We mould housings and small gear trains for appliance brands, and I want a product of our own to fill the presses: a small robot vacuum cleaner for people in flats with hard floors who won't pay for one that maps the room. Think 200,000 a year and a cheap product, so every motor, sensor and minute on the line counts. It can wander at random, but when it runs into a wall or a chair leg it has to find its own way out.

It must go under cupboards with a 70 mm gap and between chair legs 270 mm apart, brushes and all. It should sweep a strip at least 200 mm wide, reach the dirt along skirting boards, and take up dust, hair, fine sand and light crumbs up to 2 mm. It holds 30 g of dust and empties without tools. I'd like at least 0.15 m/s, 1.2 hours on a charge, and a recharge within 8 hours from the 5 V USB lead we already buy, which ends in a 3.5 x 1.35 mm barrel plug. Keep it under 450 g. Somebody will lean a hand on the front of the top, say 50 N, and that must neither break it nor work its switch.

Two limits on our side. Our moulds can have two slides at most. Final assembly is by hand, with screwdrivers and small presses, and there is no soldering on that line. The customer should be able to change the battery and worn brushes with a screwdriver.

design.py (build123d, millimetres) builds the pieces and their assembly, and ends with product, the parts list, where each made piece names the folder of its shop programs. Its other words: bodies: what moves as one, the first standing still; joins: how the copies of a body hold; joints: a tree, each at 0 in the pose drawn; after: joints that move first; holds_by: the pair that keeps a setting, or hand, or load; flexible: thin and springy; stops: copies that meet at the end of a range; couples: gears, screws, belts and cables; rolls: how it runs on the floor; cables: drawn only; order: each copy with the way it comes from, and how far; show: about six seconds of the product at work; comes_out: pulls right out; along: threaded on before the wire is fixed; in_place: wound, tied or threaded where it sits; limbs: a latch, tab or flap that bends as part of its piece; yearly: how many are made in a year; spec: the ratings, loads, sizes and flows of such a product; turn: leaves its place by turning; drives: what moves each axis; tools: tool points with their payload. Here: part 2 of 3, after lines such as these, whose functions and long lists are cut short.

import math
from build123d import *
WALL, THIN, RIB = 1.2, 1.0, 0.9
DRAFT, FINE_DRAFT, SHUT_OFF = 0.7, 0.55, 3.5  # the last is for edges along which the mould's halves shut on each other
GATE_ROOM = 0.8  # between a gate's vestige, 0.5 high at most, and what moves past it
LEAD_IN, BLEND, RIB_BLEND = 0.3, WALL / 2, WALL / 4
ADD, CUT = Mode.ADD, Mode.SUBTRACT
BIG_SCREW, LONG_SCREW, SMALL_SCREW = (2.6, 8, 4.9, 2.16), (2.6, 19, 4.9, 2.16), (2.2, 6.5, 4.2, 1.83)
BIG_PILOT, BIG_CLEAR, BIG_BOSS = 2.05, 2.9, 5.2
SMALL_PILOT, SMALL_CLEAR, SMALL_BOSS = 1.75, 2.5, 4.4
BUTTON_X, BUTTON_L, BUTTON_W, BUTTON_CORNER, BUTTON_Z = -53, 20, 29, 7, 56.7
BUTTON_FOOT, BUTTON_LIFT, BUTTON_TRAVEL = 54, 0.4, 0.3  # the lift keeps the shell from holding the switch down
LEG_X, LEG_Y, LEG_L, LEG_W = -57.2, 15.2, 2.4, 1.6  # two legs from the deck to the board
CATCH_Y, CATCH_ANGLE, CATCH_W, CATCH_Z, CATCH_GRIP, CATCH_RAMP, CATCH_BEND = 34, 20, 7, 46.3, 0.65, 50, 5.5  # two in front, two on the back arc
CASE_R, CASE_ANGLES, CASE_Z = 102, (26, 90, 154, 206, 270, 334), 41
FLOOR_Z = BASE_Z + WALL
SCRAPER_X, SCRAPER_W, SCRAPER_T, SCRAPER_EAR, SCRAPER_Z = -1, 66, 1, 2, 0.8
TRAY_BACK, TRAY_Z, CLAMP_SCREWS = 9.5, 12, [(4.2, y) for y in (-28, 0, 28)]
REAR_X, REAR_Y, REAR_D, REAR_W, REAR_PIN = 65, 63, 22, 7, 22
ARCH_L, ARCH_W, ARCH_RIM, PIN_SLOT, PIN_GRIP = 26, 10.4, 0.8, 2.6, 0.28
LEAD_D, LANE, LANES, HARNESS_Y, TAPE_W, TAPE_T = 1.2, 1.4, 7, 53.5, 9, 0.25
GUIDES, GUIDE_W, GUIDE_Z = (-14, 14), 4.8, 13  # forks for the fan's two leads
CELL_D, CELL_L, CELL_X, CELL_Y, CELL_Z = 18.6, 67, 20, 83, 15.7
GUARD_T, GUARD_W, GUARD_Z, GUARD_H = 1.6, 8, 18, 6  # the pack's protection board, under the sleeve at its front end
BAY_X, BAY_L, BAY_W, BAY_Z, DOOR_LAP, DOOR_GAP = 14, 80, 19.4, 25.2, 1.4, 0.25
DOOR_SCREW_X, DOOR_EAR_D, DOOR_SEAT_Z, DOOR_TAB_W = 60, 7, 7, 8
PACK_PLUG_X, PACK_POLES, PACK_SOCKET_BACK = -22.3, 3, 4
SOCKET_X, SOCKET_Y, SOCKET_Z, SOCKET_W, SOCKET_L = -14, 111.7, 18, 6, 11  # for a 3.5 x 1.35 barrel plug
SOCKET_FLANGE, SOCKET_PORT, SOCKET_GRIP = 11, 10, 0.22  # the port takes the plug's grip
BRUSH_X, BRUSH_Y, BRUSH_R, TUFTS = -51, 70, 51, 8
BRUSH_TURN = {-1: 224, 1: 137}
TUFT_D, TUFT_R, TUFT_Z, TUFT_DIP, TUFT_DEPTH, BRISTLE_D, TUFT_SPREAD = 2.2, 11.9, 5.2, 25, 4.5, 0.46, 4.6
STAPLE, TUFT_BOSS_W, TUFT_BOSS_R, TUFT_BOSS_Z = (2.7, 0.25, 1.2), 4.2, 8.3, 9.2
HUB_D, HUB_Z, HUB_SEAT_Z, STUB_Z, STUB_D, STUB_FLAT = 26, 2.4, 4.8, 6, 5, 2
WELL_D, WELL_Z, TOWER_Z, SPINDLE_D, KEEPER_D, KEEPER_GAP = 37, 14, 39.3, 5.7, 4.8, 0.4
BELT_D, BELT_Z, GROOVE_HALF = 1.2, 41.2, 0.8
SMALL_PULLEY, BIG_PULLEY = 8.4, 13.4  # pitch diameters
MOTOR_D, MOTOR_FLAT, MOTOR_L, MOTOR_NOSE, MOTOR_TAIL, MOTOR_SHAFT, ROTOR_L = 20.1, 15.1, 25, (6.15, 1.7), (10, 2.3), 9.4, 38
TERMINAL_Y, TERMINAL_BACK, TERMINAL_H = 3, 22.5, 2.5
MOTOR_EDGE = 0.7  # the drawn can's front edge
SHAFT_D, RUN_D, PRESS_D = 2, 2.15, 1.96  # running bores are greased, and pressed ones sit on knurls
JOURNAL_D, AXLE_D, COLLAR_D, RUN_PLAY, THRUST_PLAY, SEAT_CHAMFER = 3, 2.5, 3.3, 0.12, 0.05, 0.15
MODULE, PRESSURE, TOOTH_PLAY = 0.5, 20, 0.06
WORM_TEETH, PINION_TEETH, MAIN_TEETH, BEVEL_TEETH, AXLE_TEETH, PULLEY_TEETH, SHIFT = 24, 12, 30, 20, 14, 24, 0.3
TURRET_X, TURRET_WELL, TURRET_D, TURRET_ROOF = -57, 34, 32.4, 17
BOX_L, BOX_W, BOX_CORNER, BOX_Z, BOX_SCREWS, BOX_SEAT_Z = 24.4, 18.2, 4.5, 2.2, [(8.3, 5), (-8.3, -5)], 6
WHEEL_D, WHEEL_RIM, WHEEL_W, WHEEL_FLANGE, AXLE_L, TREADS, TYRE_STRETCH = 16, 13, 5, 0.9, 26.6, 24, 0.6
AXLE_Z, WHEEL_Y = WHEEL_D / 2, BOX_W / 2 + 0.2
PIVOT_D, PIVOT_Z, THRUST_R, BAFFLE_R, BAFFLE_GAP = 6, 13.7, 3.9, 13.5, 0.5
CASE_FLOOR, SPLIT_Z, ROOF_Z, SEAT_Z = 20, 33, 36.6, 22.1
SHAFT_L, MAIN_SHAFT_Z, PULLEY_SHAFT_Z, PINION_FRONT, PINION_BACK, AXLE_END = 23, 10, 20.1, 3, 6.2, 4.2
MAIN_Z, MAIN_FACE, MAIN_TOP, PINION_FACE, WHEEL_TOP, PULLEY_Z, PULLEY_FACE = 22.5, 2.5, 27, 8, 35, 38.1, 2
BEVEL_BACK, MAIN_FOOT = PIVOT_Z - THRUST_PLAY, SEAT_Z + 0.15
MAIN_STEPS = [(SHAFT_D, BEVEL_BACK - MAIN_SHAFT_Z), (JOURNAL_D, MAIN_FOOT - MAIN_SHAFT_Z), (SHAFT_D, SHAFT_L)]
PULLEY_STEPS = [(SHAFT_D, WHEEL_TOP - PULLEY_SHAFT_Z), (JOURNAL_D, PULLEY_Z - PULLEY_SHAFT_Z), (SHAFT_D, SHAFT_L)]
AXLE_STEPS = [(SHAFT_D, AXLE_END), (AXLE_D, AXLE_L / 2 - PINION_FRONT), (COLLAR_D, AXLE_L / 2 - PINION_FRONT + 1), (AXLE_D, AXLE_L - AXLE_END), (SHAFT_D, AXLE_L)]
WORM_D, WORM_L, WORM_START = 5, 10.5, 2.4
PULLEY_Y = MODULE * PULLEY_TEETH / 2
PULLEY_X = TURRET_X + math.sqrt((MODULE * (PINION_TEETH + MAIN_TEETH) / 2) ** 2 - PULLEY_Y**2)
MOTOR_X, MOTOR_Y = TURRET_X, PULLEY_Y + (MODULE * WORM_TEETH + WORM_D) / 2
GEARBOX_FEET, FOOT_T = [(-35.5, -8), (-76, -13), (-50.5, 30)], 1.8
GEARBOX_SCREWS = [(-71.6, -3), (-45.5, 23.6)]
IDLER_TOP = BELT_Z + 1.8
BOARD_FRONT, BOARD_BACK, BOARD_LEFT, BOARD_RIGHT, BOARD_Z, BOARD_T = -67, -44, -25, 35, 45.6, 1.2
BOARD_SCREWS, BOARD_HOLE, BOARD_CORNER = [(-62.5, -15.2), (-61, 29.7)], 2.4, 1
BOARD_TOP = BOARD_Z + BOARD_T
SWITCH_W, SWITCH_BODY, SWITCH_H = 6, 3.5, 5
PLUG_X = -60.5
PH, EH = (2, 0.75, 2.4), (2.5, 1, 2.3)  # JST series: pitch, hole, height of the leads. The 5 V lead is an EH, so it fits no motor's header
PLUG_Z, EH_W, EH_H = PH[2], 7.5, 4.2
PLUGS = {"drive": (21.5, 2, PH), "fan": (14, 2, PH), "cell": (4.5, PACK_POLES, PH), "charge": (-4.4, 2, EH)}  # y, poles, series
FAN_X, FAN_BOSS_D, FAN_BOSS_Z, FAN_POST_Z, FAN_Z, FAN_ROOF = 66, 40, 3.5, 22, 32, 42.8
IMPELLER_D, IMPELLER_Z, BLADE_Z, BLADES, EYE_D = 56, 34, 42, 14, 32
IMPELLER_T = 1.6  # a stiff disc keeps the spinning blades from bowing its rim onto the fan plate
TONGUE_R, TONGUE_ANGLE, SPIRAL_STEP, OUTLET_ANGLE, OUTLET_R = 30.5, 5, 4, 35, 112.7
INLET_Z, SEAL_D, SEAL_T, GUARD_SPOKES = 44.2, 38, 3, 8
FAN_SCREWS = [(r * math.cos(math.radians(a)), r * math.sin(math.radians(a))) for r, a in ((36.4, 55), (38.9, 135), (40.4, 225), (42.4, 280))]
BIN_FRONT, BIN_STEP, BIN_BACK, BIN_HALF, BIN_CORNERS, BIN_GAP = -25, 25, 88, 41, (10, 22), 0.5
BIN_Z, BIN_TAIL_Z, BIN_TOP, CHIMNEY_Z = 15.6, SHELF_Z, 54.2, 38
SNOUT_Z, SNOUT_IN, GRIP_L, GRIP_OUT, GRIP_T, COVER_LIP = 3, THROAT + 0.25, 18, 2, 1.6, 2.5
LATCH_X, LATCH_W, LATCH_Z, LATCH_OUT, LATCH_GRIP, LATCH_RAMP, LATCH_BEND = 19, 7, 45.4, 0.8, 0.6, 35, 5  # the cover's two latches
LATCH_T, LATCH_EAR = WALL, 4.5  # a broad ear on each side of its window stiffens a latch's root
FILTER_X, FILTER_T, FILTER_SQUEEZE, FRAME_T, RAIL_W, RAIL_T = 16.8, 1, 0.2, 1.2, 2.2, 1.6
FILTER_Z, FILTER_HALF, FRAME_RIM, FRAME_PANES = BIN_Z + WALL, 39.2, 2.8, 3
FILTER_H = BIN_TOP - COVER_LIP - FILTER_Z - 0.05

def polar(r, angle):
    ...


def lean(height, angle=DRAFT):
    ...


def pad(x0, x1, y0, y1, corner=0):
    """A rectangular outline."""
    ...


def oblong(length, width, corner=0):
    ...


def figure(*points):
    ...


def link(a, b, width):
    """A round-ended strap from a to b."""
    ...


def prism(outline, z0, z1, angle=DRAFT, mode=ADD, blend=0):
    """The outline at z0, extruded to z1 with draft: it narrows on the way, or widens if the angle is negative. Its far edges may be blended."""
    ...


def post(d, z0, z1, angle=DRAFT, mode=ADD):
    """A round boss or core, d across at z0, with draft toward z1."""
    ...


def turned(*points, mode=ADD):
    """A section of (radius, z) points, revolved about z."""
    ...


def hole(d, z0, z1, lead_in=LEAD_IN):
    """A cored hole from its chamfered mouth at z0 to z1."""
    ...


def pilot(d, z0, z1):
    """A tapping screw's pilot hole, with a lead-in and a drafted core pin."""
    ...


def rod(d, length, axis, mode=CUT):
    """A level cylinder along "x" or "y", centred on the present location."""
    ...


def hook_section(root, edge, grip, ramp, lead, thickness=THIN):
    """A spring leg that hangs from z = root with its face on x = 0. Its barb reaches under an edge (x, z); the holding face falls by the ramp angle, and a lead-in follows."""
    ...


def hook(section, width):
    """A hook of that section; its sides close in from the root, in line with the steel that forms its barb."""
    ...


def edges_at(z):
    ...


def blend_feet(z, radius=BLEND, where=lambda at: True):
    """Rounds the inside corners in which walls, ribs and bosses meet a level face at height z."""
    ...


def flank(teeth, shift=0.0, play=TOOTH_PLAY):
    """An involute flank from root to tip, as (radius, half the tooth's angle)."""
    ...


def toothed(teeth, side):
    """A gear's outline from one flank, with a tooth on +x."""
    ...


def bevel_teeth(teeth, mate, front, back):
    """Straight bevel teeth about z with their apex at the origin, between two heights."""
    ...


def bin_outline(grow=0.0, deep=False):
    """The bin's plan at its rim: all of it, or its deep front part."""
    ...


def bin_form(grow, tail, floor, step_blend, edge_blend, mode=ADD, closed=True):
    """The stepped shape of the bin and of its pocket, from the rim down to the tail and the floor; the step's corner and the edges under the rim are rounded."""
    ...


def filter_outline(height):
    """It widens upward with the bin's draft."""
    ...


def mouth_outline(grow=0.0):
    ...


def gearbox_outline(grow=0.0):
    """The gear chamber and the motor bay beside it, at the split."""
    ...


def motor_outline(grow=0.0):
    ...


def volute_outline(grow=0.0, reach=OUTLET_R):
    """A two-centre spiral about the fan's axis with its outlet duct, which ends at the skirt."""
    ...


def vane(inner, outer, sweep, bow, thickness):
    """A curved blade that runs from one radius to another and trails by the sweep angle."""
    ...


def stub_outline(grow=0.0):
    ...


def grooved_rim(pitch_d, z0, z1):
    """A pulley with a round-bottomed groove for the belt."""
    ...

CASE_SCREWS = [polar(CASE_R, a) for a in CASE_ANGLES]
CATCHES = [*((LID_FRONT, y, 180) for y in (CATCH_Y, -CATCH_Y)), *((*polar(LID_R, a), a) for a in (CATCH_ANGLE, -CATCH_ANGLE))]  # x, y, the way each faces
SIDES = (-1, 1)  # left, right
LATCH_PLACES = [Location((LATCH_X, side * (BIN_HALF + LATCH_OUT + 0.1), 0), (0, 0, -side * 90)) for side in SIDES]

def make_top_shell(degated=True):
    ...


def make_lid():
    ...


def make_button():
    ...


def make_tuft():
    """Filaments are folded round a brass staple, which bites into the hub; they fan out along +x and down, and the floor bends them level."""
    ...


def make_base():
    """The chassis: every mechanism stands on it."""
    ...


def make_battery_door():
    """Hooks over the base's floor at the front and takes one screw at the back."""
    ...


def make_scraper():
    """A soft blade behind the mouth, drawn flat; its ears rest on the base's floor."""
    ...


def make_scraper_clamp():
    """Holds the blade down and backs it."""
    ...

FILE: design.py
def make_rear_wheel():
    """Crowned rim, centre web and hub."""
    r, half, hub = REAR_D / 2, REAR_W / 2, ARCH_W / 2 - 0.5
    with BuildPart() as wheel:
        with BuildSketch(Plane.XZ) as section:
            with BuildLine():
                side = [(r - 0.6, half), (r - 1.6, half), (r - 1.7, WALL / 2), (2.5, WALL / 2), (2.3, hub), (RUN_D / 2 + 0.35, hub), (RUN_D / 2 + 0.05, hub - LEAD_IN)]
                Polyline(*side, *[(x, -z) for x, z in side[::-1]])
                ThreePointArc((r - 0.6, -half), (r, 0), side[0])
            make_face()
            fillet([v for v in section.vertices() if abs(v.Y) < WALL], BLEND)
        revolve(axis=Axis.Z)
    return wheel.part


def make_gearbox_case():
    """The lower half: it roofs the turret well and carries the turret's pivot."""
    floor, motor_under = CASE_FLOOR + WALL, SPLIT_Z - MOTOR_FLAT / 2
    with BuildPart() as case:
        with Locations((TURRET_X, 0)):
            post(TURRET_WELL + 2 * WALL, CASE_FLOOR, floor, 0)
        for foot in GEARBOX_FEET:
            prism(link((TURRET_X, 0), foot, 6.5), CASE_FLOOR, CASE_FLOOR + FOOT_T, 0)
        prism(gearbox_outline(), SPLIT_Z, CASE_FLOOR, -FINE_DRAFT)
        for x, y in GEARBOX_SCREWS:
            toward = Vector(x, y) + Vector(PULLEY_X - 6 - x, 6 - y).normalized() * 4.6
            prism(link((x, y), (toward.X, toward.Y), 7), CASE_FLOOR, floor, 0)
            prism(link((x, y), (toward.X, toward.Y), RIB), SPLIT_Z - 1, floor, -FINE_DRAFT)
        with Locations(GEARBOX_SCREWS):
            post(SMALL_BOSS, SPLIT_Z + 1, floor, -FINE_DRAFT)
            pilot(SMALL_PILOT, SPLIT_Z + 1, SPLIT_Z - 4.8)
            pilot(2.2, CASE_FLOOR, SPLIT_Z - 4.8 - WALL)
        prism(gearbox_outline(-WALL), SPLIT_Z, floor, FINE_DRAFT, CUT, BLEND)
        # motor cradle: two bearers, a bulkhead for its nose and a notch for its tail
        for x in (MOTOR_X - 13, MOTOR_X - 21):
            prism(Pos(x, MOTOR_Y) * oblong(RIB, MOTOR_D + 1), motor_under, floor, -DRAFT)
        prism(pad(MOTOR_X, MOTOR_X + WALL, MOTOR_Y - 5, MOTOR_Y + 6), floor, SPLIT_Z, FINE_DRAFT)
        with Locations((MOTOR_X + 0.5, MOTOR_Y, SPLIT_Z)):
            rod(MOTOR_NOSE[0] + 0.1, 2, "x")
        with Locations((MOTOR_X - MOTOR_L - 1, MOTOR_Y, SPLIT_Z)):
            rod(MOTOR_TAIL[0] + 0.1, 3, "x")
        # spigot in the well, turret pivot, shaft bearings
        with Locations((TURRET_X, 0)):
            r = TURRET_WELL / 2 - 0.1
            turned((r - THIN, CASE_FLOOR), (r, CASE_FLOOR), (r, CASE_FLOOR - 0.9), (r - LEAD_IN, CASE_FLOOR - 1.2), (r - THIN, CASE_FLOOR - 1.2))
            post(PIVOT_D, CASE_FLOOR, PIVOT_Z, FINE_DRAFT)
            post(JOURNAL_D + 2 * WALL, floor, SEAT_Z, 0)
            hole(JOURNAL_D + RUN_PLAY, SEAT_Z, PIVOT_Z, SEAT_CHAMFER)
        with Locations((PULLEY_X, PULLEY_Y)):
            post(4.4, floor, SEAT_Z, 0)
            hole(RUN_D, SEAT_Z, CASE_FLOOR)
        with Locations(GEARBOX_FEET):
            hole(BIG_CLEAR, CASE_FLOOR + FOOT_T, CASE_FLOOR, 0)
    return case.part


def make_gearbox_cover():
    """The upper half: it clamps the motor and carries the idler's post and the board's."""
    top, hump = ROOF_Z + WALL, SPLIT_Z + MOTOR_FLAT / 2
    bay = lambda grow: pad(MOTOR_X - MOTOR_L - WALL - 0.15 - grow, MOTOR_X + WALL + grow, MOTOR_Y - MOTOR_D / 2 - WALL - 0.2 - grow, MOTOR_Y + MOTOR_D / 2 + WALL + 0.2 + grow)
    with BuildPart() as cover:
        prism(gearbox_outline(), SPLIT_Z, top, blend=BLEND)
        prism(bay(0), SPLIT_Z, hump + WALL, blend=BLEND)
        blend_feet(top, RIB_BLEND)
        for x, y in BOARD_SCREWS:
            toward = (x, y - math.copysign(3.8, y))
            prism(link((x, y), toward, 5.5), SPLIT_Z, SPLIT_Z + WALL, 0)
            prism(link((x, y), toward, RIB), top - 0.3, SPLIT_Z + WALL, -DRAFT)
        with Locations(BOARD_SCREWS):
            post(SMALL_BOSS, BOARD_Z, SPLIT_Z + WALL, -DRAFT)
            pilot(SMALL_PILOT, BOARD_Z, SPLIT_Z + WALL)
        # ribs that back the board under the deck's two legs
        prism(link((LEG_X, -LEG_Y - 0.5), (LEG_X, -5), WALL), BOARD_Z, SPLIT_Z, -DRAFT)  # it runs on over the roof, which stiffens its overhang
        prism(link((LEG_X, LEG_Y - 2), (LEG_X, LEG_Y + 2), WALL), BOARD_Z, hump + WALL, -DRAFT)
        with Locations(GEARBOX_SCREWS):
            post(7.8, SPLIT_Z, SPLIT_Z + 1 + WALL, 0)
            hole(SMALL_BOSS + 0.15, SPLIT_Z, SPLIT_Z + 1)
            hole(SMALL_CLEAR, SPLIT_Z + 1, top, 0)
        prism(gearbox_outline(-WALL), SPLIT_Z, ROOF_Z, mode=CUT, blend=BLEND)
        with BuildPart(mode=CUT):
            prism(bay(-WALL), SPLIT_Z, hump)
            fillet(edges() - edges_at(SPLIT_Z) - edges_at(hump).sort_by(Axis.X)[:1], BLEND)  # the motor's end cap seats in the last corner
        # bulkhead over the motor's nose, notch for its tail, window for its terminals
        prism(pad(MOTOR_X, MOTOR_X + WALL, MOTOR_Y - 5, MOTOR_Y + 6), top - 0.5, SPLIT_Z, FINE_DRAFT)
        with Locations((MOTOR_X + 0.5, MOTOR_Y, SPLIT_Z)):
            rod(MOTOR_NOSE[0] + 0.1, 2, "x")
        with Locations((MOTOR_X - MOTOR_L - 1, MOTOR_Y, SPLIT_Z)):
            rod(MOTOR_TAIL[0] + 0.1, 3, "x")
        prism(pad(MOTOR_X - MOTOR_L + 0.6, MOTOR_X - 13, MOTOR_Y - 7, MOTOR_Y + 7, 2), hump, hump + WALL, 0, CUT)
        # shaft bearings, a post that backs the board under the switch, and the idler's post
        with Locations((TURRET_X, 0)):
            post(4.4, MAIN_TOP + GATE_ROOM, ROOF_Z, -FINE_DRAFT)
            hole(RUN_D, MAIN_TOP + GATE_ROOM, MAIN_SHAFT_Z + SHAFT_L + 0.5)
            post(SMALL_BOSS, BOARD_Z, top, -DRAFT)
            pilot(2.4, BOARD_Z, MAIN_SHAFT_Z + SHAFT_L + 0.5 + WALL)
        with Locations((PULLEY_X, PULLEY_Y), (PULLEY_X, -PULLEY_Y)):
            post(6.4, top, PULLEY_Z - 0.1, 0)
        with Locations((PULLEY_X, PULLEY_Y)):
            post(JOURNAL_D + 2 * WALL, WHEEL_TOP + 0.3, ROOF_Z, 0)
            hole(JOURNAL_D + RUN_PLAY, WHEEL_TOP + 0.3, PULLEY_Z)
        with Locations((PULLEY_X, -PULLEY_Y)):
            post(SMALL_BOSS, IDLER_TOP, top, -FINE_DRAFT)
            pilot(SMALL_PILOT, IDLER_TOP, ROOF_Z)
        for z, radius in ((ROOF_Z, BLEND), (top, RIB_BLEND)):
            blend_feet(z, radius, lambda at: math.dist((at.X, at.Y), (TURRET_X, 0)) < SMALL_BOSS / 2 + 0.2)
    return cover.part


def make_worm():
    """One right-hand start; its groove crosses +x at z = 0, and the motor's shaft bottoms in its bore."""
    lead, root, tip = math.pi * MODULE, WORM_D / 2 - 1.25 * MODULE, WORM_D / 2 + MODULE
    half = lambda r: lead / 4 + TOOTH_PLAY / 2 + lean(r - WORM_D / 2, PRESSURE)
    with BuildPart() as groove:
        with BuildLine(mode=Mode.PRIVATE) as turn:
            Helix(lead, lead, WORM_D / 2)
        with BuildSketch(Plane.XZ):
            Polygon((root, -half(root)), (tip + 0.1, -half(tip + 0.1)), (tip + 0.1, half(tip + 0.1)), (root, half(root)), align=None)
        sweep(path=turn.wire(), is_frenet=True)
    with BuildPart() as worm:
        with Locations(Rot(0, 0, 45)):
            post(2 * tip, 0, WORM_L, 0)
        for k in range(-1, math.ceil(WORM_L / lead) + 1):
            add(Pos(0, 0, k * lead) * groove.part, mode=CUT)
        hole(PRESS_D, 0, MOTOR_SHAFT - WORM_START, 0.2)
    return worm.part


def make_worm_wheel():
    """Worm wheel and pinion in one."""
    foot = SEAT_Z + 0.1
    with BuildPart() as wheel:
        prism(toothed(PINION_TEETH, flank(PINION_TEETH, SHIFT)), foot, foot + PINION_FACE - 0.1, 0)
        prism(toothed(WORM_TEETH, flank(WORM_TEETH, play=2 * TOOTH_PLAY)), foot + PINION_FACE - 0.1, WHEEL_TOP, 0)
        turned((2.2, WHEEL_TOP), (4.1, WHEEL_TOP), (4, WHEEL_TOP - 3.2), (2.3, WHEEL_TOP - 3.2), mode=CUT)
        hole(PRESS_D, WHEEL_TOP, foot, SEAT_CHAMFER)
    return wheel.part


def make_main_gear():
    """On the main shaft."""
    with BuildPart() as gear:
        prism(toothed(MAIN_TEETH, flank(MAIN_TEETH, -SHIFT)), MAIN_Z, MAIN_Z + MAIN_FACE, 0)
        post(11, MAIN_Z + MAIN_FACE, MAIN_Z + 1.3, 2, CUT)
        post(4.6, MAIN_FOOT, MAIN_TOP, 1)
        hole(PRESS_D, MAIN_FOOT, MAIN_TOP, SEAT_CHAMFER)
    return gear.part


def make_bevel_gear():
    """At the foot of the main shaft; its back runs on the pivot's end and keeps the turret on."""
    back = BEVEL_BACK - AXLE_Z
    with BuildPart() as gear:
        bevel_teeth(BEVEL_TEETH, AXLE_TEETH, MAIN_SHAFT_Z - AXLE_Z, back)
        hole(PRESS_D, back, 0, SEAT_CHAMFER)
    return gear.part


def make_bevel_pinion():
    """Against the drive axle's collar; its hub bears on the turret's wall."""
    end = BOX_W / 2 - WALL - THRUST_PLAY
    with BuildPart() as pinion:
        bevel_teeth(AXLE_TEETH, BEVEL_TEETH, PINION_FRONT, PINION_BACK)
        post(4.4, PINION_BACK, end, 0)
        hole(AXLE_D - SHAFT_D + PRESS_D, PINION_FRONT, end, SEAT_CHAMFER)
    return pinion.part


def shaft_profile(steps, point=0.2):
    """A stepped shaft's section as (radius, z) points, with chamfered ends."""
    starts = [0, *(end for d, end in steps)]
    corners = [corner for (d, end), start in zip(steps, starts) for corner in ((d / 2, start), (d / 2, end))]
    (first, _), (last, length) = corners[0], corners[-1]
    return [(0, 0), (first - point, 0), (first, point), *corners[1:-1], (last, length - point), (last - point, length), (0, length)]


def shaft(steps):
    with BuildPart() as pin:
        turned(*shaft_profile(steps))
    return pin.part


def make_gear_shaft():
    """The main shaft: its journal spaces the bevel gear and the main gear, which sit on knurls."""
    return shaft(MAIN_STEPS)


def make_pulley_shaft():
    """Its journal spaces the worm wheel and the drive pulley, which sit on knurls."""
    return shaft(PULLEY_STEPS)


def make_drive_axle():
    """Knurled under both wheels and the pinion, which clears the thinner ends."""
    return shaft(AXLE_STEPS)


def make_turret():
    """Swivels on the gearbox's pivot and carries the drive axle. The weight bears on the greased end of its hub; the outer ring runs clear and keeps dust out."""
    with BuildPart() as turret:
        post(TURRET_D, TURRET_ROOF, TURRET_ROOF + WALL, 0)
        turned((BAFFLE_R - 0.6, TURRET_ROOF + WALL), (BAFFLE_R + 0.6, TURRET_ROOF + WALL), (BAFFLE_R + 0.4, CASE_FLOOR - BAFFLE_GAP), (BAFFLE_R - 0.4, CASE_FLOOR - BAFFLE_GAP))
        prism(oblong(BOX_L - 0.2, BOX_W - 0.2, BOX_CORNER), AXLE_Z, TURRET_ROOF, -FINE_DRAFT)
        blend_feet(TURRET_ROOF)
        prism(oblong(BOX_L - 2 * WALL, BOX_W - 2 * WALL, BOX_CORNER - WALL), AXLE_Z, TURRET_ROOF, FINE_DRAFT, CUT, BLEND)
        hub = PIVOT_D / 2 + 0.1 + WALL
        post(2 * hub, PIVOT_Z + 0.2, TURRET_ROOF, -DRAFT)
        turned((0, TURRET_ROOF + WALL), (hub, TURRET_ROOF + WALL), (THRUST_R, CASE_FLOOR - 0.02), (0, CASE_FLOOR - 0.02))
        blend_feet(TURRET_ROOF)
        blend_feet(TURRET_ROOF + WALL, RIB_BLEND)
        post(PIVOT_D + RUN_PLAY, CASE_FLOOR, PIVOT_Z - 1, FINE_DRAFT, CUT)
        hole(PIVOT_D + RUN_PLAY - 0.1, CASE_FLOOR, CASE_FLOOR - 1, 0.25)
        with Locations(BOX_SCREWS):
            post(5.8, AXLE_Z, TURRET_ROOF, -FINE_DRAFT)
            post(3.8, AXLE_Z, BOX_SEAT_Z + WALL, 0)
            pilot(SMALL_PILOT, BOX_SEAT_Z + WALL, TURRET_ROOF)
        with Locations((0, 0, AXLE_Z)):
            rod(AXLE_D + RUN_PLAY, BOX_W + 2, "y")
    return turret.part


def make_turret_cover():
    """Closes the axle's bearings from below."""
    with BuildPart() as cover:
        prism(oblong(BOX_L - 0.2, BOX_W - 0.2, BOX_CORNER), AXLE_Z, BOX_Z)
        chamfer(cover.edges().group_by(Axis.Z)[0], 0.5)
        prism(oblong(BOX_L - 2 * WALL, BOX_W - 2 * WALL, BOX_CORNER - WALL), AXLE_Z, BOX_Z + WALL, mode=CUT, blend=BLEND)
        with Locations(BOX_SCREWS):
            post(6.6, AXLE_Z, BOX_Z + WALL, -DRAFT)
            post(SMALL_SCREW[2] + 0.3, BOX_SEAT_Z, BOX_Z, -DRAFT, CUT)
            hole(3.95, AXLE_Z, BOX_SEAT_Z + WALL)
            hole(SMALL_CLEAR, BOX_SEAT_Z + WALL, BOX_SEAT_Z, 0)
        with Locations((0, 0, AXLE_Z)):
            rod(AXLE_D + RUN_PLAY, BOX_W + 2, "y")
    return cover.part


def make_drive_wheel():
    """A hub with two flanges, which keep the tyre on when the turret scrubs round; the axle bottoms in its bore."""
    r, flange = WHEEL_RIM / 2, WHEEL_RIM / 2 + 0.6
    with BuildPart() as wheel:
        turned((0, 0), (flange, 0), (flange, WHEEL_FLANGE), (r, WHEEL_FLANGE), (r, WHEEL_W - WHEEL_FLANGE), (flange, WHEEL_W - WHEEL_FLANGE), (flange, WHEEL_W), (0, WHEEL_W))
        turned((2.3, WHEEL_W), (r - 1.3, WHEEL_W), (r - 1.4, WALL), (2.4, WALL), mode=CUT)
        hole(PRESS_D, 0, AXLE_L / 2 - WHEEL_Y)
    return wheel.part


def make_tyre():
    """A soft ring with cross treads, drawn as moulded: stretched on, it grows by 0.5."""
    with BuildPart() as tyre:
        post(WHEEL_D, WHEEL_FLANGE, WHEEL_W - WHEEL_FLANGE, 0)
        hole(WHEEL_RIM - TYRE_STRETCH, 0, WHEEL_W, 0)
        with PolarLocations(WHEEL_D / 2 + 0.25, TREADS, 180 / TREADS):
            post(1.1, 0, WHEEL_W, 0, CUT)
    return tyre.part


def geared_pulley():
    prism(toothed(PULLEY_TEETH, flank(PULLEY_TEETH)), PULLEY_Z, PULLEY_Z + PULLEY_FACE, 0)
    grooved_rim(SMALL_PULLEY, PULLEY_Z + PULLEY_FACE, IDLER_TOP - 0.2)


def make_drive_pulley():
    """On the worm wheel's shaft; drives the right belt and the idler."""
    with BuildPart() as pulley:
        geared_pulley()
        hole(PRESS_D, PULLEY_Z, IDLER_TOP, SEAT_CHAMFER)
    return pulley.part


def make_idler_pulley():
    """Runs on the cover's post; drives the left belt the other way."""
    with BuildPart() as pulley:
        geared_pulley()
        post(SMALL_BOSS + 0.2, IDLER_TOP, PULLEY_Z, -FINE_DRAFT, CUT)
    return pulley.part


def make_brush_pulley():
    """A spoked pulley on a hollow spindle, which ends in a keyed stub."""
    foot, top, shoulder = TOWER_Z + 0.1, IDLER_TOP, WELL_Z - 0.3
    with BuildPart() as pulley:
        grooved_rim(BIG_PULLEY, foot, top)
        turned((SPINDLE_D / 2 - 0.2, top), (BIG_PULLEY / 2 - 1.7, top), (BIG_PULLEY / 2 - 1.8, foot + WALL), (SPINDLE_D / 2 - 0.1, foot + WALL), mode=CUT)
        with PolarLocations(BIG_PULLEY / 2 - 3, 4):
            prism(oblong(3.4, THIN), foot + WALL, top, 0)
        post(SPINDLE_D, foot, shoulder, FINE_DRAFT)
        prism(stub_outline(), shoulder, STUB_Z, FINE_DRAFT)
        post(3, top, shoulder + 1.3, FINE_DRAFT, CUT)
        pilot(SMALL_PILOT, STUB_Z, shoulder)
    return pulley.part


def make_brush_hub():
    """A dished cap with a drilled boss for each tuft, and a keyed socket."""
    with BuildPart() as hub:
        add(brush_hub_blank())
        for k in range(TUFTS):
            with Locations(Rot(0, 0, 360 * k / TUFTS) * Pos(TUFT_R, 0, TUFT_Z) * Rot(0, 90 + TUFT_DIP, 0)):
                turned((0, 1), (TUFT_D / 2, 1), (TUFT_D / 2, -TUFT_DEPTH), (0, -TUFT_DEPTH - lean(TUFT_D / 2, 31)), mode=CUT)
    return hub.part


def brush_hub_blank():
    """The hub as it leaves the mould."""
    top, neck = TUFT_Z + 2.4, STUB_D / 2 + WALL + 0.1
    face = lambda z: TUFT_R + lean(z - TUFT_Z, TUFT_DIP)
    outside = [(0, HUB_Z), (face(HUB_Z) - 0.6, HUB_Z), (face(HUB_Z + 0.5), HUB_Z + 0.5), (HUB_D / 2, top)]
    with BuildPart() as hub:
        with PolarLocations(0, TUFTS):
            prism(link((TUFT_BOSS_R, 0), (HUB_D / 2, 0), TUFT_BOSS_W), TUFT_BOSS_Z, HUB_Z + WALL, -FINE_DRAFT)
        turned(*outside, (HUB_D / 2 - 1.4, top), (TUFT_BOSS_R + 1, TUFT_BOSS_Z + 0.2), (0, TUFT_BOSS_Z + 0.2), mode=Mode.INTERSECT)
        turned(*outside, (HUB_D / 2 - 1.4, top), (face(HUB_Z + WALL) - 1.4, HUB_Z + WALL), (neck + 0.1, HUB_Z + WALL), (neck - 0.1, WELL_Z - 0.3), (0, WELL_Z - 0.3))
        prism(stub_outline(0.1), WELL_Z - 0.3, STUB_Z, FINE_DRAFT, CUT)
        prism(stub_outline(0.6), WELL_Z - 0.3, WELL_Z - 1.3, 30, CUT)
        hole(SMALL_SCREW[2] + 0.4, HUB_Z, HUB_SEAT_Z, 0)
        hole(SMALL_CLEAR, HUB_SEAT_Z, STUB_Z, 0)
    return hub.part


BELT_SPAN = math.dist((PULLEY_X, PULLEY_Y), (BRUSH_X, BRUSH_Y))


def make_belt():
    """As it lies on its pulleys, stretched by 12 %, the small one at the origin."""
    turn = math.degrees(math.asin((BIG_PULLEY - SMALL_PULLEY) / 2 / BELT_SPAN))
    small = [Vector(polar(SMALL_PULLEY / 2, a)) for a in (90 + turn, 180, 270 - turn)]
    big = [Vector(polar(BIG_PULLEY / 2, a)) + (BELT_SPAN, 0) for a in (270 - turn, 0, 90 + turn)]
    with BuildPart() as belt:
        with BuildLine(mode=Mode.PRIVATE) as loop:
            ThreePointArc(*small)
            Line(small[2], big[0])
            ThreePointArc(*big)
            Line(big[2], small[0])
        with BuildSketch(Plane(loop.wire() @ 0, z_dir=loop.wire() % 0)):
            Circle(BELT_D / 2 - 0.01)
        sweep(path=loop.wire())
    return belt.part


def make_fan_plate():
    """The volute's floor; it stands on four legs and holds the motor by its nose and flats."""
    top = FAN_Z + WALL
    with BuildPart() as plate:
        prism(volute_outline(THIN), FAN_Z, top, 0)
        for x, y in FAN_SCREWS:
            prism(link((x, y), (0.8 * x, 0.8 * y), 7), FAN_Z, top, 0)
        # a lip that locates the cover, open at the outlet
        with BuildPart():
            prism(volute_outline(-0.15, OUTLET_R - 1), top, top + 0.6, 0)
            prism(volute_outline(-0.15 - RIB, OUTLET_R + 2), top, top + 0.6, 0, CUT)
        prism(motor_outline(0.15 + THIN), FAN_Z, FAN_Z - 7)
        with Locations(FAN_SCREWS):
            post(BIG_BOSS, FAN_POST_Z, FAN_Z, -DRAFT)
        blend_feet(FAN_Z)
        prism(motor_outline(0.1), FAN_Z, FAN_Z - 7, -DRAFT, CUT)
        blend_feet(FAN_Z)
        hole(MOTOR_NOSE[0] + 0.1, FAN_Z, top)
        with Locations(FAN_SCREWS):
            post(BIG_CLEAR, FAN_POST_Z, top, -FINE_DRAFT, CUT)
    return plate.part


def lean_outlet():
    """Trims the duct to a leaning end, on which the mould's halves shut."""
    with Locations((-FAN_X, 0)):
        post(2 * OUTLET_R + 0.4, FAN_Z + WALL, INLET_Z, SHUT_OFF, Mode.INTERSECT)


def make_fan_cover():
    """The spiral wall and roof, with a guarded inlet."""
    foot, eye = FAN_Z + WALL, EYE_D / 2
    with BuildPart() as cover:
        prism(volute_outline(THIN, OUTLET_R + 1), foot, FAN_ROOF + THIN)
        fillet([edge for edge in edges_at(FAN_ROOF + THIN) if (edge @ 0.5).X < OUTLET_R - FAN_X - 3], BLEND + THIN)
        lean_outlet()
        for x, y in FAN_SCREWS:
            prism(link((x, y), (0.8 * x, 0.8 * y), 7), foot, foot + WALL, 0)
        turned((0, FAN_ROOF + THIN), (SEAL_D / 2 + 2.2, FAN_ROOF + THIN), (SEAL_D / 2 + 0.3, INLET_Z), (0, INLET_Z))
        prism(volute_outline(0, OUTLET_R + 2), foot, FAN_ROOF, mode=CUT, blend=BLEND)
        turned((0, FAN_ROOF), (SEAL_D / 2 + 1.7, FAN_ROOF), (SEAL_D / 2 - 0.2, INLET_Z - THIN), (0, INLET_Z - THIN), mode=CUT)
        with BuildSketch(Plane.XY.offset(INLET_Z)):
            Circle(eye)
            Circle(eye / 2 + 1.5, mode=CUT)
            Circle(eye / 2 + 0.5)
            Circle(3, mode=CUT)
            with PolarLocations(0, GUARD_SPOKES):
                add(vane(2, eye + 1, 45, 14, THIN), mode=CUT)
        extrude(amount=-2 * THIN, mode=CUT)
        with Locations(FAN_SCREWS):
            hole(BIG_CLEAR, foot + WALL, foot, 0)
    return cover.part


def make_impeller():
    """Open-faced, with blades that trail as it turns anticlockwise."""
    plate = IMPELLER_Z + IMPELLER_T
    with BuildPart() as impeller:
        turned((0, IMPELLER_Z + 2.6), (3, IMPELLER_Z + 2.6), (10, IMPELLER_Z), (IMPELLER_D / 2, IMPELLER_Z), (IMPELLER_D / 2, plate), (10.2, plate),
               (2.4, plate + 2.9), (2.2, BLADE_Z + 0.6), (0, BLADE_Z + 0.6))
        post(4.6, IMPELLER_Z + 2.6, IMPELLER_Z, 1)
        with PolarLocations(0, BLADES):
            prism(vane(EYE_D / 2 - 1.5, IMPELLER_D / 2 - 0.8, 32, 20, THIN + 0.1), plate, BLADE_Z, 1)
        hole(PRESS_D, IMPELLER_Z, FAN_Z + MOTOR_SHAFT)
    return impeller.part


def make_fan_seal():
    """A ring of soft open-cell PU sponge (4 kPa) between the fan's inlet and the bin; squeezed by a third, it pushes with 1.3 N."""
    with BuildPart() as seal:
        post(SEAL_D, 0, SEAL_T, 0)
        hole(EYE_D, 0, SEAL_T, 0)
    return seal.part

def make_bin():
    """A deep box with an inlet chimney and an upright filter; clean air leaves through its shallow tail."""
    slot_front, slot_back = FILTER_X - FILTER_T + FILTER_SQUEEZE, FILTER_X + FRAME_T
    with BuildPart() as box:
        bin_form(0, BIN_TAIL_Z, BIN_Z, BLEND, BLEND + WALL)
        # a ledge for the fingers and a pad for the cover's latch on each side
        prism(oblong(GRIP_L, 2 * (BIN_HALF + GRIP_OUT), 1.5), BIN_TOP, BIN_TOP - GRIP_T, 0)
        prism(Pos(LATCH_X, 0) * oblong(LATCH_W, 2 * (BIN_HALF + LATCH_OUT)), BIN_TOP, LATCH_Z)
        bin_form(-WALL, BIN_TAIL_Z + WALL, FILTER_Z, BLEND + WALL, BLEND, CUT)
        # the narrow chimney, whose chamfered snout passes the base's throat
        prism(mouth_outline(-SNOUT_IN - 0.1), FILTER_Z, CHIMNEY_Z, FINE_DRAFT)
        prism(mouth_outline(-SNOUT_IN), SNOUT_Z + 1, BIN_Z, -FINE_DRAFT)
        prism(mouth_outline(-SNOUT_IN), SNOUT_Z + 1, SNOUT_Z, 27)
        prism(mouth_outline(-SNOUT_IN - THIN), SNOUT_Z, CHIMNEY_Z + 1, FINE_DRAFT, CUT)
        for z in (BIN_Z, FILTER_Z):
            blend_feet(z)
        # two rails and a sill, with a slot that squeezes the filter's edge
        for side in SIDES:
            prism(pad(slot_front - RAIL_T, slot_back + RAIL_T, *sorted((side * (FILTER_HALF + 0.1 - RAIL_W), side * (FILTER_HALF + 1)))), FILTER_Z, FILTER_Z + FILTER_H - 0.2, FINE_DRAFT)
        prism(pad(slot_front - THIN, slot_back + THIN, -FILTER_HALF, FILTER_HALF), FILTER_Z, FILTER_Z + RAIL_W, 0)
        prism(pad(slot_front, slot_back, -FILTER_HALF - 0.1, FILTER_HALF + 0.1), FILTER_Z, BIN_TOP, -FINE_DRAFT, CUT)
        # spoked outlet over the fan
        with BuildSketch(Plane.XY.shift_origin((FAN_X, 0, 0)).offset(BIN_TAIL_Z)):
            Circle(EYE_D / 2)
            for angle in (0, 60, 120):
                Rectangle(2 * EYE_D, 1.4, rotation=angle, mode=CUT)
            Circle(2.5, mode=CUT)
        extrude(amount=WALL, mode=CUT)
    return box.part


def latch_window(start=0):
    """The opening in the cover over a latch's barb, in the latch's place; it is long enough for steel that leans."""
    return pad(start, LATCH_OUT + 0.7, -LATCH_W / 2, LATCH_W / 2)


def make_bin_cover():
    """Plugs the bin's rim, latches on its sides and lifts by a tab; a cross rib closes on the filter."""
    felt = FILTER_X - FILTER_T / 2 - lean(FILTER_H, FINE_DRAFT)
    with BuildPart() as cover:
        prism(bin_outline(), BIN_TOP, BIN_TOP + THIN, 0)
        prism(pad(BIN_STEP + 8, BIN_STEP + 24, -BIN_HALF - 6, -BIN_HALF + 4, 3), BIN_TOP, BIN_TOP + THIN, 0)
        prism(bin_outline(-WALL - 0.15), BIN_TOP, BIN_TOP - COVER_LIP, 2)
        prism(bin_outline(-WALL - THIN - 0.15), BIN_TOP - COVER_LIP, BIN_TOP, 0, CUT, BLEND)
        with BuildPart():
            prism(Pos(felt, 0) * oblong(WALL + 4 * BLEND, 2 * (BIN_HALF - WALL - 0.6)), BIN_TOP, BIN_TOP + THIN, 0)
            prism(Pos(felt, 0) * oblong(WALL, 2 * (BIN_HALF - WALL - 0.6)), BIN_TOP, BIN_TOP - COVER_LIP, 0)
            blend_feet(BIN_TOP)
        latch = hook(hook_section(BIN_TOP, (0.1 + lean(BIN_TOP - LATCH_Z), LATCH_Z), LATCH_GRIP, LATCH_RAMP, 1.3, LATCH_T), LATCH_W)
        with Locations(LATCH_PLACES):
            prism(pad(-LATCH_T - 0.6, 3, -LATCH_W / 2 - LATCH_EAR, LATCH_W / 2 + LATCH_EAR, 1), BIN_TOP, BIN_TOP + THIN, 0)
            prism(latch_window(), BIN_TOP, BIN_TOP + THIN, 0, CUT)
            add(latch)
    return cover.part


def make_filter_frame():
    """Backs the felt. It is drawn flat, thickens upward to wedge in the bin's rails, and has a lip to pull it by."""
    top = FRAME_T + 2 * lean(FILTER_H, FINE_DRAFT)
    pane = (2 * (FILTER_HALF - FRAME_RIM) + WALL) / FRAME_PANES
    with BuildPart() as frame:
        with BuildSketch(Plane.YZ):
            Polygon((0, 0), (FILTER_H, 0), (FILTER_H, top), (0, FRAME_T), align=None)
        extrude(amount=BIN_HALF, both=True)
        prism(figure(*filter_outline(FILTER_H)), 0, top, 0, Mode.INTERSECT)
        prism(pad(-GRIP_L / 2, GRIP_L / 2, FILTER_H - WALL, FILTER_H), FRAME_T, top + GRIP_OUT, 0)
        with Locations((0, FILTER_H / 2)), GridLocations(pane, 0, FRAME_PANES, 1):
            prism(oblong(pane - WALL, FILTER_H - 2 * FRAME_RIM, 1), 0, top, 0, CUT)
    return frame.part


def make_filter():
    """Felt on the frame's dirty side, 20 cm2 open."""
    with BuildPart() as felt:
        prism(figure(*filter_outline(FILTER_H + FILTER_SQUEEZE)), 0, FILTER_T, 0)
    return felt.part


def pin_places(poles, series=PH):
    return [(k - (poles - 1) / 2) * series[0] for k in range(poles)]


def make_board():
    """Charger, fuse, controller and two motor switches with a shunt."""
    with BuildPart() as board:
        prism(pad(BOARD_FRONT, BOARD_BACK, BOARD_LEFT, BOARD_RIGHT, BOARD_CORNER), 0, BOARD_T, 0)
        with Locations(BOARD_SCREWS):
            hole(BOARD_HOLE, 0, BOARD_T, 0)
        for y, poles, series in PLUGS.values():
            with Locations([(PLUG_X, y + pin) for pin in pin_places(poles, series)]):
                hole(series[1], 0, BOARD_T, 0)
    return board.part


# Bought parts


def make_motor_case():
    with BuildPart() as case:
        prism(motor_outline(), -MOTOR_L, 0, 0, blend=MOTOR_EDGE)
        post(MOTOR_NOSE[0], 0, MOTOR_NOSE[1], 0)
        post(MOTOR_TAIL[0], -MOTOR_L, -MOTOR_L - MOTOR_TAIL[1], 0)
        with Locations([(x, MOTOR_FLAT / 2 + TERMINAL_H / 2, -TERMINAL_BACK) for x in (TERMINAL_Y, -TERMINAL_Y)]):
            Box(1.6, TERMINAL_H, 0.4)
        hole(13, -1.5, 1.5 - MOTOR_L, 0)
        hole(SHAFT_D + 0.06, MOTOR_NOSE[1], -MOTOR_L - MOTOR_TAIL[1], 0)
    return case.part


def make_motor_rotor():
    """The knurl on its shaft is not drawn"""
    with BuildPart() as rotor:
        r, tail = SHAFT_D / 2, MOTOR_SHAFT - ROTOR_L
        turned((0, tail), (r, tail), (r, 1.6 - MOTOR_L), (2.2, 1.6 - MOTOR_L), (2.2, -17), (6.2, -17), (6.2, -3.5), (2, -3.5), (2, -1.6), (r, -1.6),
               (r, MOTOR_SHAFT - 0.2), (r - 0.2, MOTOR_SHAFT), (0, MOTOR_SHAFT))
    return rotor.part


def make_screw(d, length, head, height, washer=0):
    with BuildPart() as screw:
        turned((0, -length), (0.1 * d, -length), (d / 2, 0.8 * d - length), (d / 2, 0), (head / 2, 0), (head / 2, 0.58 * height), (head / 3, height), (0, height))
        if washer:
            post(washer, 0, 0.5, 0)
        with Locations((0, 0, height)):
            for angle in (0, 90):
                Box(0.55 * head, 0.12 * head, height, rotation=(0, 0, angle), mode=CUT)
    return screw.part


def make_cell():
    """A sleeved pack along x, with welded tabs; its leads leave the protection board downward."""
    with BuildPart() as cell:
        rod(CELL_D, CELL_L, "x", ADD)
        fillet(cell.edges().filter_by(GeomType.CIRCLE), 0.5)
        prism(pad(-CELL_L / 2 - GUARD_T, 1 - CELL_L / 2, -GUARD_W / 2, GUARD_W / 2), GUARD_Z - CELL_Z, GUARD_Z - CELL_Z + GUARD_H, 0)
    return cell.part


def make_harness_tape():
    """Stuck to the brush well's roof and to the floor, over the seven leads."""
    roof, over, inner, outer = WELL_Z + WALL, WELL_Z + WALL + LEAD_D + 0.05, HARNESS_Y - LANES * LANE / 2 - 0.1, HARNESS_Y + LANES * LANE / 2 + 0.1
    under = [(inner - 12, FLOOR_Z), (inner - 3, FLOOR_Z), (inner, over), (outer, over), (outer + 1, roof), (outer + 6, roof)]
    with BuildPart() as tape:
        with BuildSketch(Plane.YZ):
            Polygon(*under, *[(y + (TAPE_T if y > HARNESS_Y else -TAPE_T), z + TAPE_T) for y, z in under[::-1]], align=None)
        extrude(amount=TAPE_W / 2, both=True)
    return tape.part


def make_charging_socket():
    """Its mouth is at the origin and faces +y."""
    with BuildPart() as socket:
        prism(pad(-SOCKET_W / 2, SOCKET_W / 2, -SOCKET_L, 0), -SOCKET_W / 2, SOCKET_W / 2, 0)
        prism(pad(-SOCKET_FLANGE / 2, SOCKET_FLANGE / 2, -1, 0), -SOCKET_FLANGE / 2, SOCKET_FLANGE / 2, 0)
        with Locations((0, -4.5, 0)):
            rod(3.8, 9, "y")
        with Locations((0, -5.5, 0)):
            rod(1.3, 8, "y", ADD)
        with Locations([(x, 1.8 - SOCKET_L, SOCKET_W / 2 + 1.25) for x in (-1.8, 1.8)]):
            Box(0.4, 1.6, 2.5)
    return socket.part


def make_switch_body():
    with BuildPart() as body:
        prism(oblong(SWITCH_W, SWITCH_W), 0, SWITCH_BODY, 0)
        with GridLocations(4.5, 7.4, 2, 2):
            prism(oblong(0.7, 1.6), 0, 0.3, 0)
        hole(3.6, SWITCH_BODY, 2.5, 0)
        hole(4.6, 2.9, 2.1 - BUTTON_TRAVEL, 0)
    return body.part


def make_switch_plunger():
    with BuildPart() as plunger:
        turned((0, 2.1), (2.25, 2.1), (2.25, 2.9), (1.75, 2.9), (1.75, SWITCH_H), (0, SWITCH_H))
    return plunger.part


def make_header(poles):
    """JST PH side-entry header: its pins stand on the y axis, and its mouth faces -x."""
    half = poles + 0.95
    with BuildPart() as header:
        prism(pad(-6.25, 1.35, -half, half), 0, 4.8, 0)
        prism(pad(-6.25, -1.2, 0.5 - half, half - 0.5), 0.6, 4.2, 0, CUT)
        prism(pad(-6.25, -2.5, -0.6, 0.6), 4.2, 4.8, 0, CUT)
        with Locations([(0, y) for y in pin_places(poles)]):
            prism(oblong(0.5, 0.5), 0, -3.4, 0)
    return header.part


def make_pack_socket():
    """A keyed wire-to-wire socket with a flange and two snap ears for a panel at x = 0; its mouth faces -x."""
    half = PACK_POLES + 0.95
    with BuildPart() as socket:
        prism(pad(-6.25, PACK_SOCKET_BACK, -half, half), 0, 4.8, 0)
        prism(pad(WALL, WALL + 1, -half - 0.6, half + 0.6), -0.6, 5.4, 0)
        for side in SIDES:
            prism(figure((-0.05, side * half), (-0.05, side * (half + 0.45)), (-0.4, side * (half + 0.45)), (-2.5, side * half)), 1.2, 3.6, 0)
        prism(pad(-6.25, -1.2, 0.5 - half, half - 0.5), 0.6, 4.2, 0, CUT)
        prism(pad(-6.25, -2.5, -0.6, 0.6), 4.2, 4.8, 0, CUT)
    return socket.part


def make_plug(poles):
    """JST PH housing with its key, as it sits in the header."""
    half = poles + 0.46
    with BuildPart() as plug:
        prism(pad(-6.3, -1.2, -half, half), 0.59, 4.21, 0)
        prism(pad(-8.1, -6.3, -half - 0.45, half + 0.45), 0.3, 4.7, 0)
        prism(pad(-6.3, -2.7, -0.5, 0.5), 4.2, 4.7, 0)
        with Locations([(-8.1, y, PLUG_Z) for y in pin_places(poles)]):
            rod(1.4, 3, "x")
    return plug.part


def make_charge_header():
    """JST EH side-entry header with two poles, placed like the PH ones; it is too flat for their plugs."""
    half = EH_W / 2
    with BuildPart() as header:
        prism(pad(-6.7, 1.5, -half, half), 0, EH_H, 0)
        prism(pad(-0.7, 1.5, 1 - half, half - 1), 0, EH_H, 0, CUT)
        prism(pad(-6.7, -1.7, 0.5 - half, half - 0.5), 0.6, EH_H - 0.5, 0, CUT)
        prism(pad(-6.7, -3, -1.6, 1.6), EH_H - 0.5, EH_H, 0, CUT)
        with Locations([(0, y) for y in pin_places(2, EH)]):
            prism(oblong(0.64, 0.64), EH[2] + 0.32, -3.2, 0)
            prism(pad(-0.7, 0, -0.32, 0.32), EH[2] - 0.32, EH[2] + 0.32, 0)
    return header.part


def make_charge_plug():
    """JST EH housing with its key, as it sits in the header; it is too wide for a two-pole PH header."""
    half = EH_W / 2 - 0.49
    with BuildPart() as plug:
        prism(pad(-6.75, -1.7, -half, half), 0.59, EH_H - 0.49, 0)
        prism(pad(-8.2, -6.75, -half - 0.25, half + 0.25), 0.4, EH_H, 0)
        prism(pad(-6.75, -3.2, -1.5, 1.5), EH_H - 0.5, EH_H, 0)
        with Locations([(-8.2, y, EH[2]) for y in pin_places(2, EH)]):
            rod(1.4, 3, "x")
    return plug.part


# Places
UP, DOWN, FLIP = [0, 0, 1], [0, 0, -1], Rot(180, 0, 0)
ALONG_Y = {side: Rot(-90 * side, 0, 0) for side in SIDES}
MESH_ANGLE = math.degrees(math.atan2(-PULLEY_Y, TURRET_X - PULLEY_X))
WORM_MESH = PULLEY_X - MOTOR_X - WORM_START - MODULE * WORM_TEETH / 2 * math.radians((MESH_ANGLE - 90) % (360 / WORM_TEETH))
DRIVE_MOTOR = Location(Plane((MOTOR_X, MOTOR_Y, SPLIT_Z), x_dir=(0, 1, 0), z_dir=(1, 0, 0)))
AXLE = Pos(TURRET_X, 0, AXLE_Z)
BRUSHES = [Location((BRUSH_X, side * BRUSH_Y, 0), (0, 0, BRUSH_TURN[side])) for side in SIDES]
BELTS = [Location((PULLEY_X, side * PULLEY_Y, BELT_Z), (0, 0, side * math.degrees(math.atan2(BRUSH_Y - PULLEY_Y, BRUSH_X - PULLEY_X)))) for side in SIDES]
PACK_SOCKET = Location(Plane((PACK_PLUG_X - PLUG_Z, CELL_Y, BAY_Z), x_dir=(0, 0, 1), z_dir=(1, 0, 0)))
FILTER = Location(Plane((FILTER_X, 0, FILTER_Z), x_dir=(0, 1, 0), z_dir=(1, 0, lean(1, FINE_DRAFT))))
HEADERS = {name: Pos(PLUG_X, y, BOARD_TOP) for name, (y, poles, series) in PLUGS.items()}

if __name__ == "__main__":
    motor_case, motor_rotor, tuft = make_motor_case(), make_motor_rotor(), make_tuft()
    big_screw, long_screw, small_screw = make_screw(*BIG_SCREW), make_screw(*LONG_SCREW), make_screw(*SMALL_SCREW)
    drive_wheel, tyre, rear_wheel, rear_pin = make_drive_wheel(), make_tyre(), make_rear_wheel(), shaft([(SHAFT_D, REAR_PIN)])
    brush_pulley, brush_hub, belt = make_brush_pulley(), make_brush_hub(), make_belt()
    header, plug, cell_plug = make_header(2), make_plug(2), make_plug(PACK_POLES)
    assembly = Compound(children=[
        Location() * make_base(),  # Base-1
        Location() * make_top_shell(),  # Top shell-1
        Location() * make_lid(),  # Lid-1
        Location() * make_button(),  # Button-1
        Location() * make_bin(),  # Bin-1
        Location() * make_bin_cover(),  # Bin cover-1
        FILTER * make_filter_frame(),  # Filter frame-1
        FILTER * Pos(0, 0, -FILTER_T) * make_filter(),  # Filter-1
        Location(Plane((SCRAPER_X - SCRAPER_T / 2, 0, 0), x_dir=(0, 1, 0), z_dir=(1, 0, 0))) * make_scraper(),  # Scraper-1
        Location() * make_scraper_clamp(),  # Scraper clamp-1
        *[Pos(REAR_X, side * REAR_Y, REAR_D / 2) * ALONG_Y[side] * rear_wheel for side in SIDES],  # Rear wheel
        *[Pos(REAR_X, side * (REAR_Y - REAR_PIN / 2), REAR_D / 2) * ALONG_Y[side] * rear_pin for side in SIDES],  # Rear pin
        Location() * make_gearbox_case(),  # Gearbox case-1
        Location() * make_gearbox_cover(),  # Gearbox cover-1
        DRIVE_MOTOR * motor_case,  # Motor case-1
        DRIVE_MOTOR * motor_rotor,  # Motor rotor-1
        DRIVE_MOTOR * Location((0, 0, WORM_START), (0, 0, 180 - 360 * WORM_MESH / (math.pi * MODULE))) * make_worm(),  # Worm-1
        Location((PULLEY_X, PULLEY_Y, 0), (0, 0, MESH_ANGLE)) * make_worm_wheel(),  # Worm wheel-1
        Pos(TURRET_X, 0, MAIN_SHAFT_Z) * make_gear_shaft(),  # Gear shaft-1
        Pos(PULLEY_X, PULLEY_Y, PULLEY_SHAFT_Z) * make_pulley_shaft(),  # Pulley shaft-1
        Location((TURRET_X, 0, 0), (0, 0, MESH_ANGLE + 180 + 180 / MAIN_TEETH)) * make_main_gear(),  # Main gear-1
        AXLE * make_bevel_gear(),  # Bevel gear-1
        AXLE * ALONG_Y[-1] * make_bevel_pinion(),  # Bevel pinion-1
        Pos(TURRET_X, 0, 0) * make_turret(),  # Turret-1
        Pos(TURRET_X, 0, 0) * make_turret_cover(),  # Turret cover-1
        AXLE * ALONG_Y[1] * Pos(0, 0, -AXLE_L / 2) * make_drive_axle(),  # Drive axle-1
        *[AXLE * ALONG_Y[side] * Pos(0, 0, WHEEL_Y) * drive_wheel for side in SIDES],  # Drive wheel
        *[AXLE * ALONG_Y[side] * Pos(0, 0, WHEEL_Y) * tyre for side in SIDES],  # Tyre
        Pos(PULLEY_X, PULLEY_Y) * make_drive_pulley(),  # Drive pulley-1
        Location((PULLEY_X, -PULLEY_Y, 0), (0, 0, 180 / PULLEY_TEETH)) * make_idler_pulley(),  # Idler pulley-1
        *[place * belt for place in BELTS],  # Belt
        *[place * brush_pulley for place in BRUSHES],  # Brush pulley
        *[place * brush_hub for place in BRUSHES],  # Brush hub
        *[place * Rot(0, 0, 360 * k / TUFTS) * tuft for place in BRUSHES for k in range(TUFTS)],  # Tuft
        Pos(FAN_X, 0, FAN_Z) * motor_case,  # Motor case-2
        Pos(FAN_X, 0, FAN_Z) * motor_rotor,  # Motor rotor-2
        Pos(FAN_X, 0, 0) * make_fan_plate(),  # Fan plate-1
        Pos(FAN_X, 0, 0) * make_impeller(),  # Impeller-1
        Pos(FAN_X, 0, 0) * make_fan_cover(),  # Fan cover-1
        Pos(FAN_X, 0, INLET_Z) * make_fan_seal(),  # Fan seal-1
        Pos(CELL_X, CELL_Y, CELL_Z) * make_cell(),  # Cell-1
        PACK_SOCKET * make_pack_socket(),  # Pack socket-1
        Location() * make_battery_door(),  # Battery door-1
        Pos(SOCKET_X, SOCKET_Y, SOCKET_Z) * make_charging_socket(),  # Charging socket-1
        Pos(BRUSH_X, 0) * make_harness_tape(),  # Harness tape-1
        Pos(0, 0, BOARD_Z) * make_board(),  # Board-1
        Pos(BUTTON_X, 0, BOARD_TOP) * make_switch_body(),  # Switch body-1
        Pos(BUTTON_X, 0, BOARD_TOP) * make_switch_plunger(),  # Switch plunger-1
        *[HEADERS[name] * header for name in ("drive", "fan")],  # Header
        *[HEADERS[name] * plug for name in ("drive", "fan")],  # Plug
        HEADERS["charge"] * make_charge_header(),  # Charge header-1
        HEADERS["charge"] * make_charge_plug(),  # Charge plug-1
        HEADERS["cell"] * make_header(PACK_POLES),  # Cell header-1
        HEADERS["cell"] * cell_plug,  # Cell plug-1
        PACK_SOCKET * cell_plug,  # Cell plug-2
        *[Pos(x, y, CASE_Z - WALL) * FLIP * big_screw for x, y in CASE_SCREWS],  # Case screw
        *[Pos(FAN_X + x, y, FAN_Z + 2 * WALL) * long_screw for x, y in FAN_SCREWS],  # Fan screw
        *[Pos(x, y, CASE_FLOOR + FOOT_T) * big_screw for x, y in GEARBOX_FEET],  # Foot screw
        *[Pos(x, y, SPLIT_Z + 1 + WALL) * small_screw for x, y in GEARBOX_SCREWS],  # Gearbox screw
        *[Pos(TURRET_X + x, y, BOX_SEAT_Z) * FLIP * small_screw for x, y in BOX_SCREWS],  # Turret screw
        *[Pos(x, y, TRAY_Z + WALL) * small_screw for x, y in CLAMP_SCREWS],  # Clamp screw
        *[Pos(x, y, BOARD_TOP) * small_screw for x, y in BOARD_SCREWS],  # Board screw
        *[place * Pos(0, 0, HUB_SEAT_Z) * FLIP * small_screw for place in BRUSHES],  # Brush screw
        Pos(DOOR_SCREW_X, CELL_Y, DOOR_SEAT_Z) * FLIP * small_screw,  # Door screw-1
        Pos(PULLEY_X, -PULLEY_Y, IDLER_TOP) * make_screw(*SMALL_SCREW, washer=6.5),  # Idler screw-1
    ])


def copies(name, count, first=1):
    return [f"{name}-{k}" for k in range(first, first + count)]


def made(name, material, finish, **more):
    return {name: {"folder": name.lower().replace(" ", "_"), "material": material, "finish": finish, **more}}


def put(names, way=None, travel=0):
    names = [names] if isinstance(names, str) else names
    return {"put": names, "from": way, "travel": travel} if way else {"put": names}


def hinge(name, moves, at, axis=UP, on="frame"):
    return {"name": name, "type": "hinge", "on": on, "moves": moves, "at": list(at), "axis": axis}


def wire(colour, d, *points):
    """A lead through points on the frame, each passed in the direction of its neighbours."""
    ways = [(Vector(points[min(k + 1, len(points) - 1)]) - Vector(points[max(k - 1, 0)])).normalized() for k in range(len(points))]
    return {"d": d, "finish": f"{colour} plastic", "through": [["frame", list(p), list(way)] for p, way in zip(points, ways)]}


def from_plug(name, pole):
    y, poles, series = PLUGS[name]
    return PLUG_X - 7.5, y + pin_places(poles, series)[pole], BOARD_TOP + series[2]


def harness(name, pole, lane):
    """From a plug round the gearbox's right side and under the tape below the belt; lane 0 is the innermost."""
    x, y, z = from_plug(name, pole)
    front, side, taped = x - 10 - LANE * lane, HARNESS_Y + LANE * (lane - (LANES - 1) / 2), WELL_Z + WALL + LEAD_D / 2
    return [(x, y, z), (front + 7, y, z), (front + 2, y + 2, z + 0.3), (front, y + 7, z + 0.5), (front, 34, z - 1), (front + 3, side - 4, z - 6),
            (-73, side, 31), (-69, side, 21), (-63, side, taped + 0.8), *((BRUSH_X + step, side, taped) for step in (-6, 0, 5)), (-34, side, taped)]


def to_drive(pole):
    x, y, z = from_plug("drive", pole)
    tag = (MOTOR_X - TERMINAL_BACK, MOTOR_Y + SIDES[pole] * TERMINAL_Y, SPLIT_Z + MOTOR_FLAT / 2 + TERMINAL_H - 0.8)
    return [(x, y, z), (x - 3.4, y - 0.4, z - 0.2), (x - 7, (3 * y + tag[1]) / 4, z - 1.4), (x - 10, (y + 2 * tag[1]) / 3, z - 4.2), tag]


def to_fan(pole):
    """Behind the forks the red lead crosses over the white one, to the same tag as on the drive motor."""
    run, over = harness("fan", pole, 1 - pole), LANE * pole
    side, tag = run[-1][1], (FAN_X + SIDES[pole] * TERMINAL_Y, MOTOR_FLAT / 2 + TERMINAL_H - 0.5, FAN_Z - TERMINAL_BACK)
    return [*run, (GUIDES[0], side, 10), (GUIDES[1], side, 9), (42, side - 1, 9 + over), (tag[0] - 5, 33, 9.5 + over), (tag[0], 19, tag[2]), tag]


def to_cell(pole):
    """To the back of the pack's socket. Pole 0 is plus, 1 the thermistor, 2 minus."""
    run = harness("cell", pole, 4 - pole)
    y, back, step = CELL_Y - pin_places(PACK_POLES)[pole], BAY_Z + PACK_SOCKET_BACK, LANE * pole
    return [*run[:-1], (-39 + step, run[-1][1] + 0.3, 16.6), (-30 + step, 60 - step, 22), (PACK_PLUG_X - 3 + step, 68, back + 4 - step), (PACK_PLUG_X, y - 5, back + 7.5 - step), (PACK_PLUG_X, y, back + 3), (PACK_PLUG_X, y, back - 0.5)]


def pack_lead(pole):
    """The pack's own lead hangs in a loop from its protection board to its plug."""
    y, start, low = CELL_Y - pin_places(PACK_POLES)[pole], CELL_X - CELL_L / 2 - GUARD_T / 2, FLOOR_Z + 1.4
    r = (start - PACK_PLUG_X) / 2
    loop = [(start - r + polar(r, a)[0], y, low + r + polar(r, a)[1]) for a in range(0, -181, -45)]
    return [(start, y, GUARD_Z + 0.5), *loop, (PACK_PLUG_X, y, BAY_Z - 7.5)]


def to_socket(pole):
    run = harness("charge", pole, 6 - pole)
    step, tag = LANE * (1 - pole), (SOCKET_X + SIDES[pole] * 1.8, SOCKET_Y - SOCKET_L + 1.8, SOCKET_Z + SOCKET_W / 2 + 2)
    return [*run[:-1], (-40.5 - step, run[-1][1] + 1.1, 16.3), (-34.5 - 1.1 * step, 68, 18.5), (-32 - 1.2 * step, 89, 22), (-27, 98 + step, 27.5 - step), (tag[0] - 4.5, tag[1] - 1.5, 27 - step), tag]


BLACK, GLOSS, WHITE = "#404040 plastic", "#1c1c1c plastic", "#ece9df plastic"
MOTOR = "130 brushed DC motor 3.7 V 2 W, 12000 rpm unloaded, knurled shaft, with suppressor and leads"
SWITCH = "tactile switch 6 x 6 x 5, 12 V 50 mA, 2.5 N"
CATCHES_IN = dict.fromkeys((f"catch {k + 1}" for k in range(len(CATCHES))), CATCH_BEND)
LATCHES_OUT = dict.fromkeys(("latch 1", "latch 2"), LATCH_BEND)
CELL_COLOURS = ("red", "blue", "black")
TUFT_SETS = [copies("Tuft", TUFTS, 1 + k * TUFTS) for k in (0, 1)]
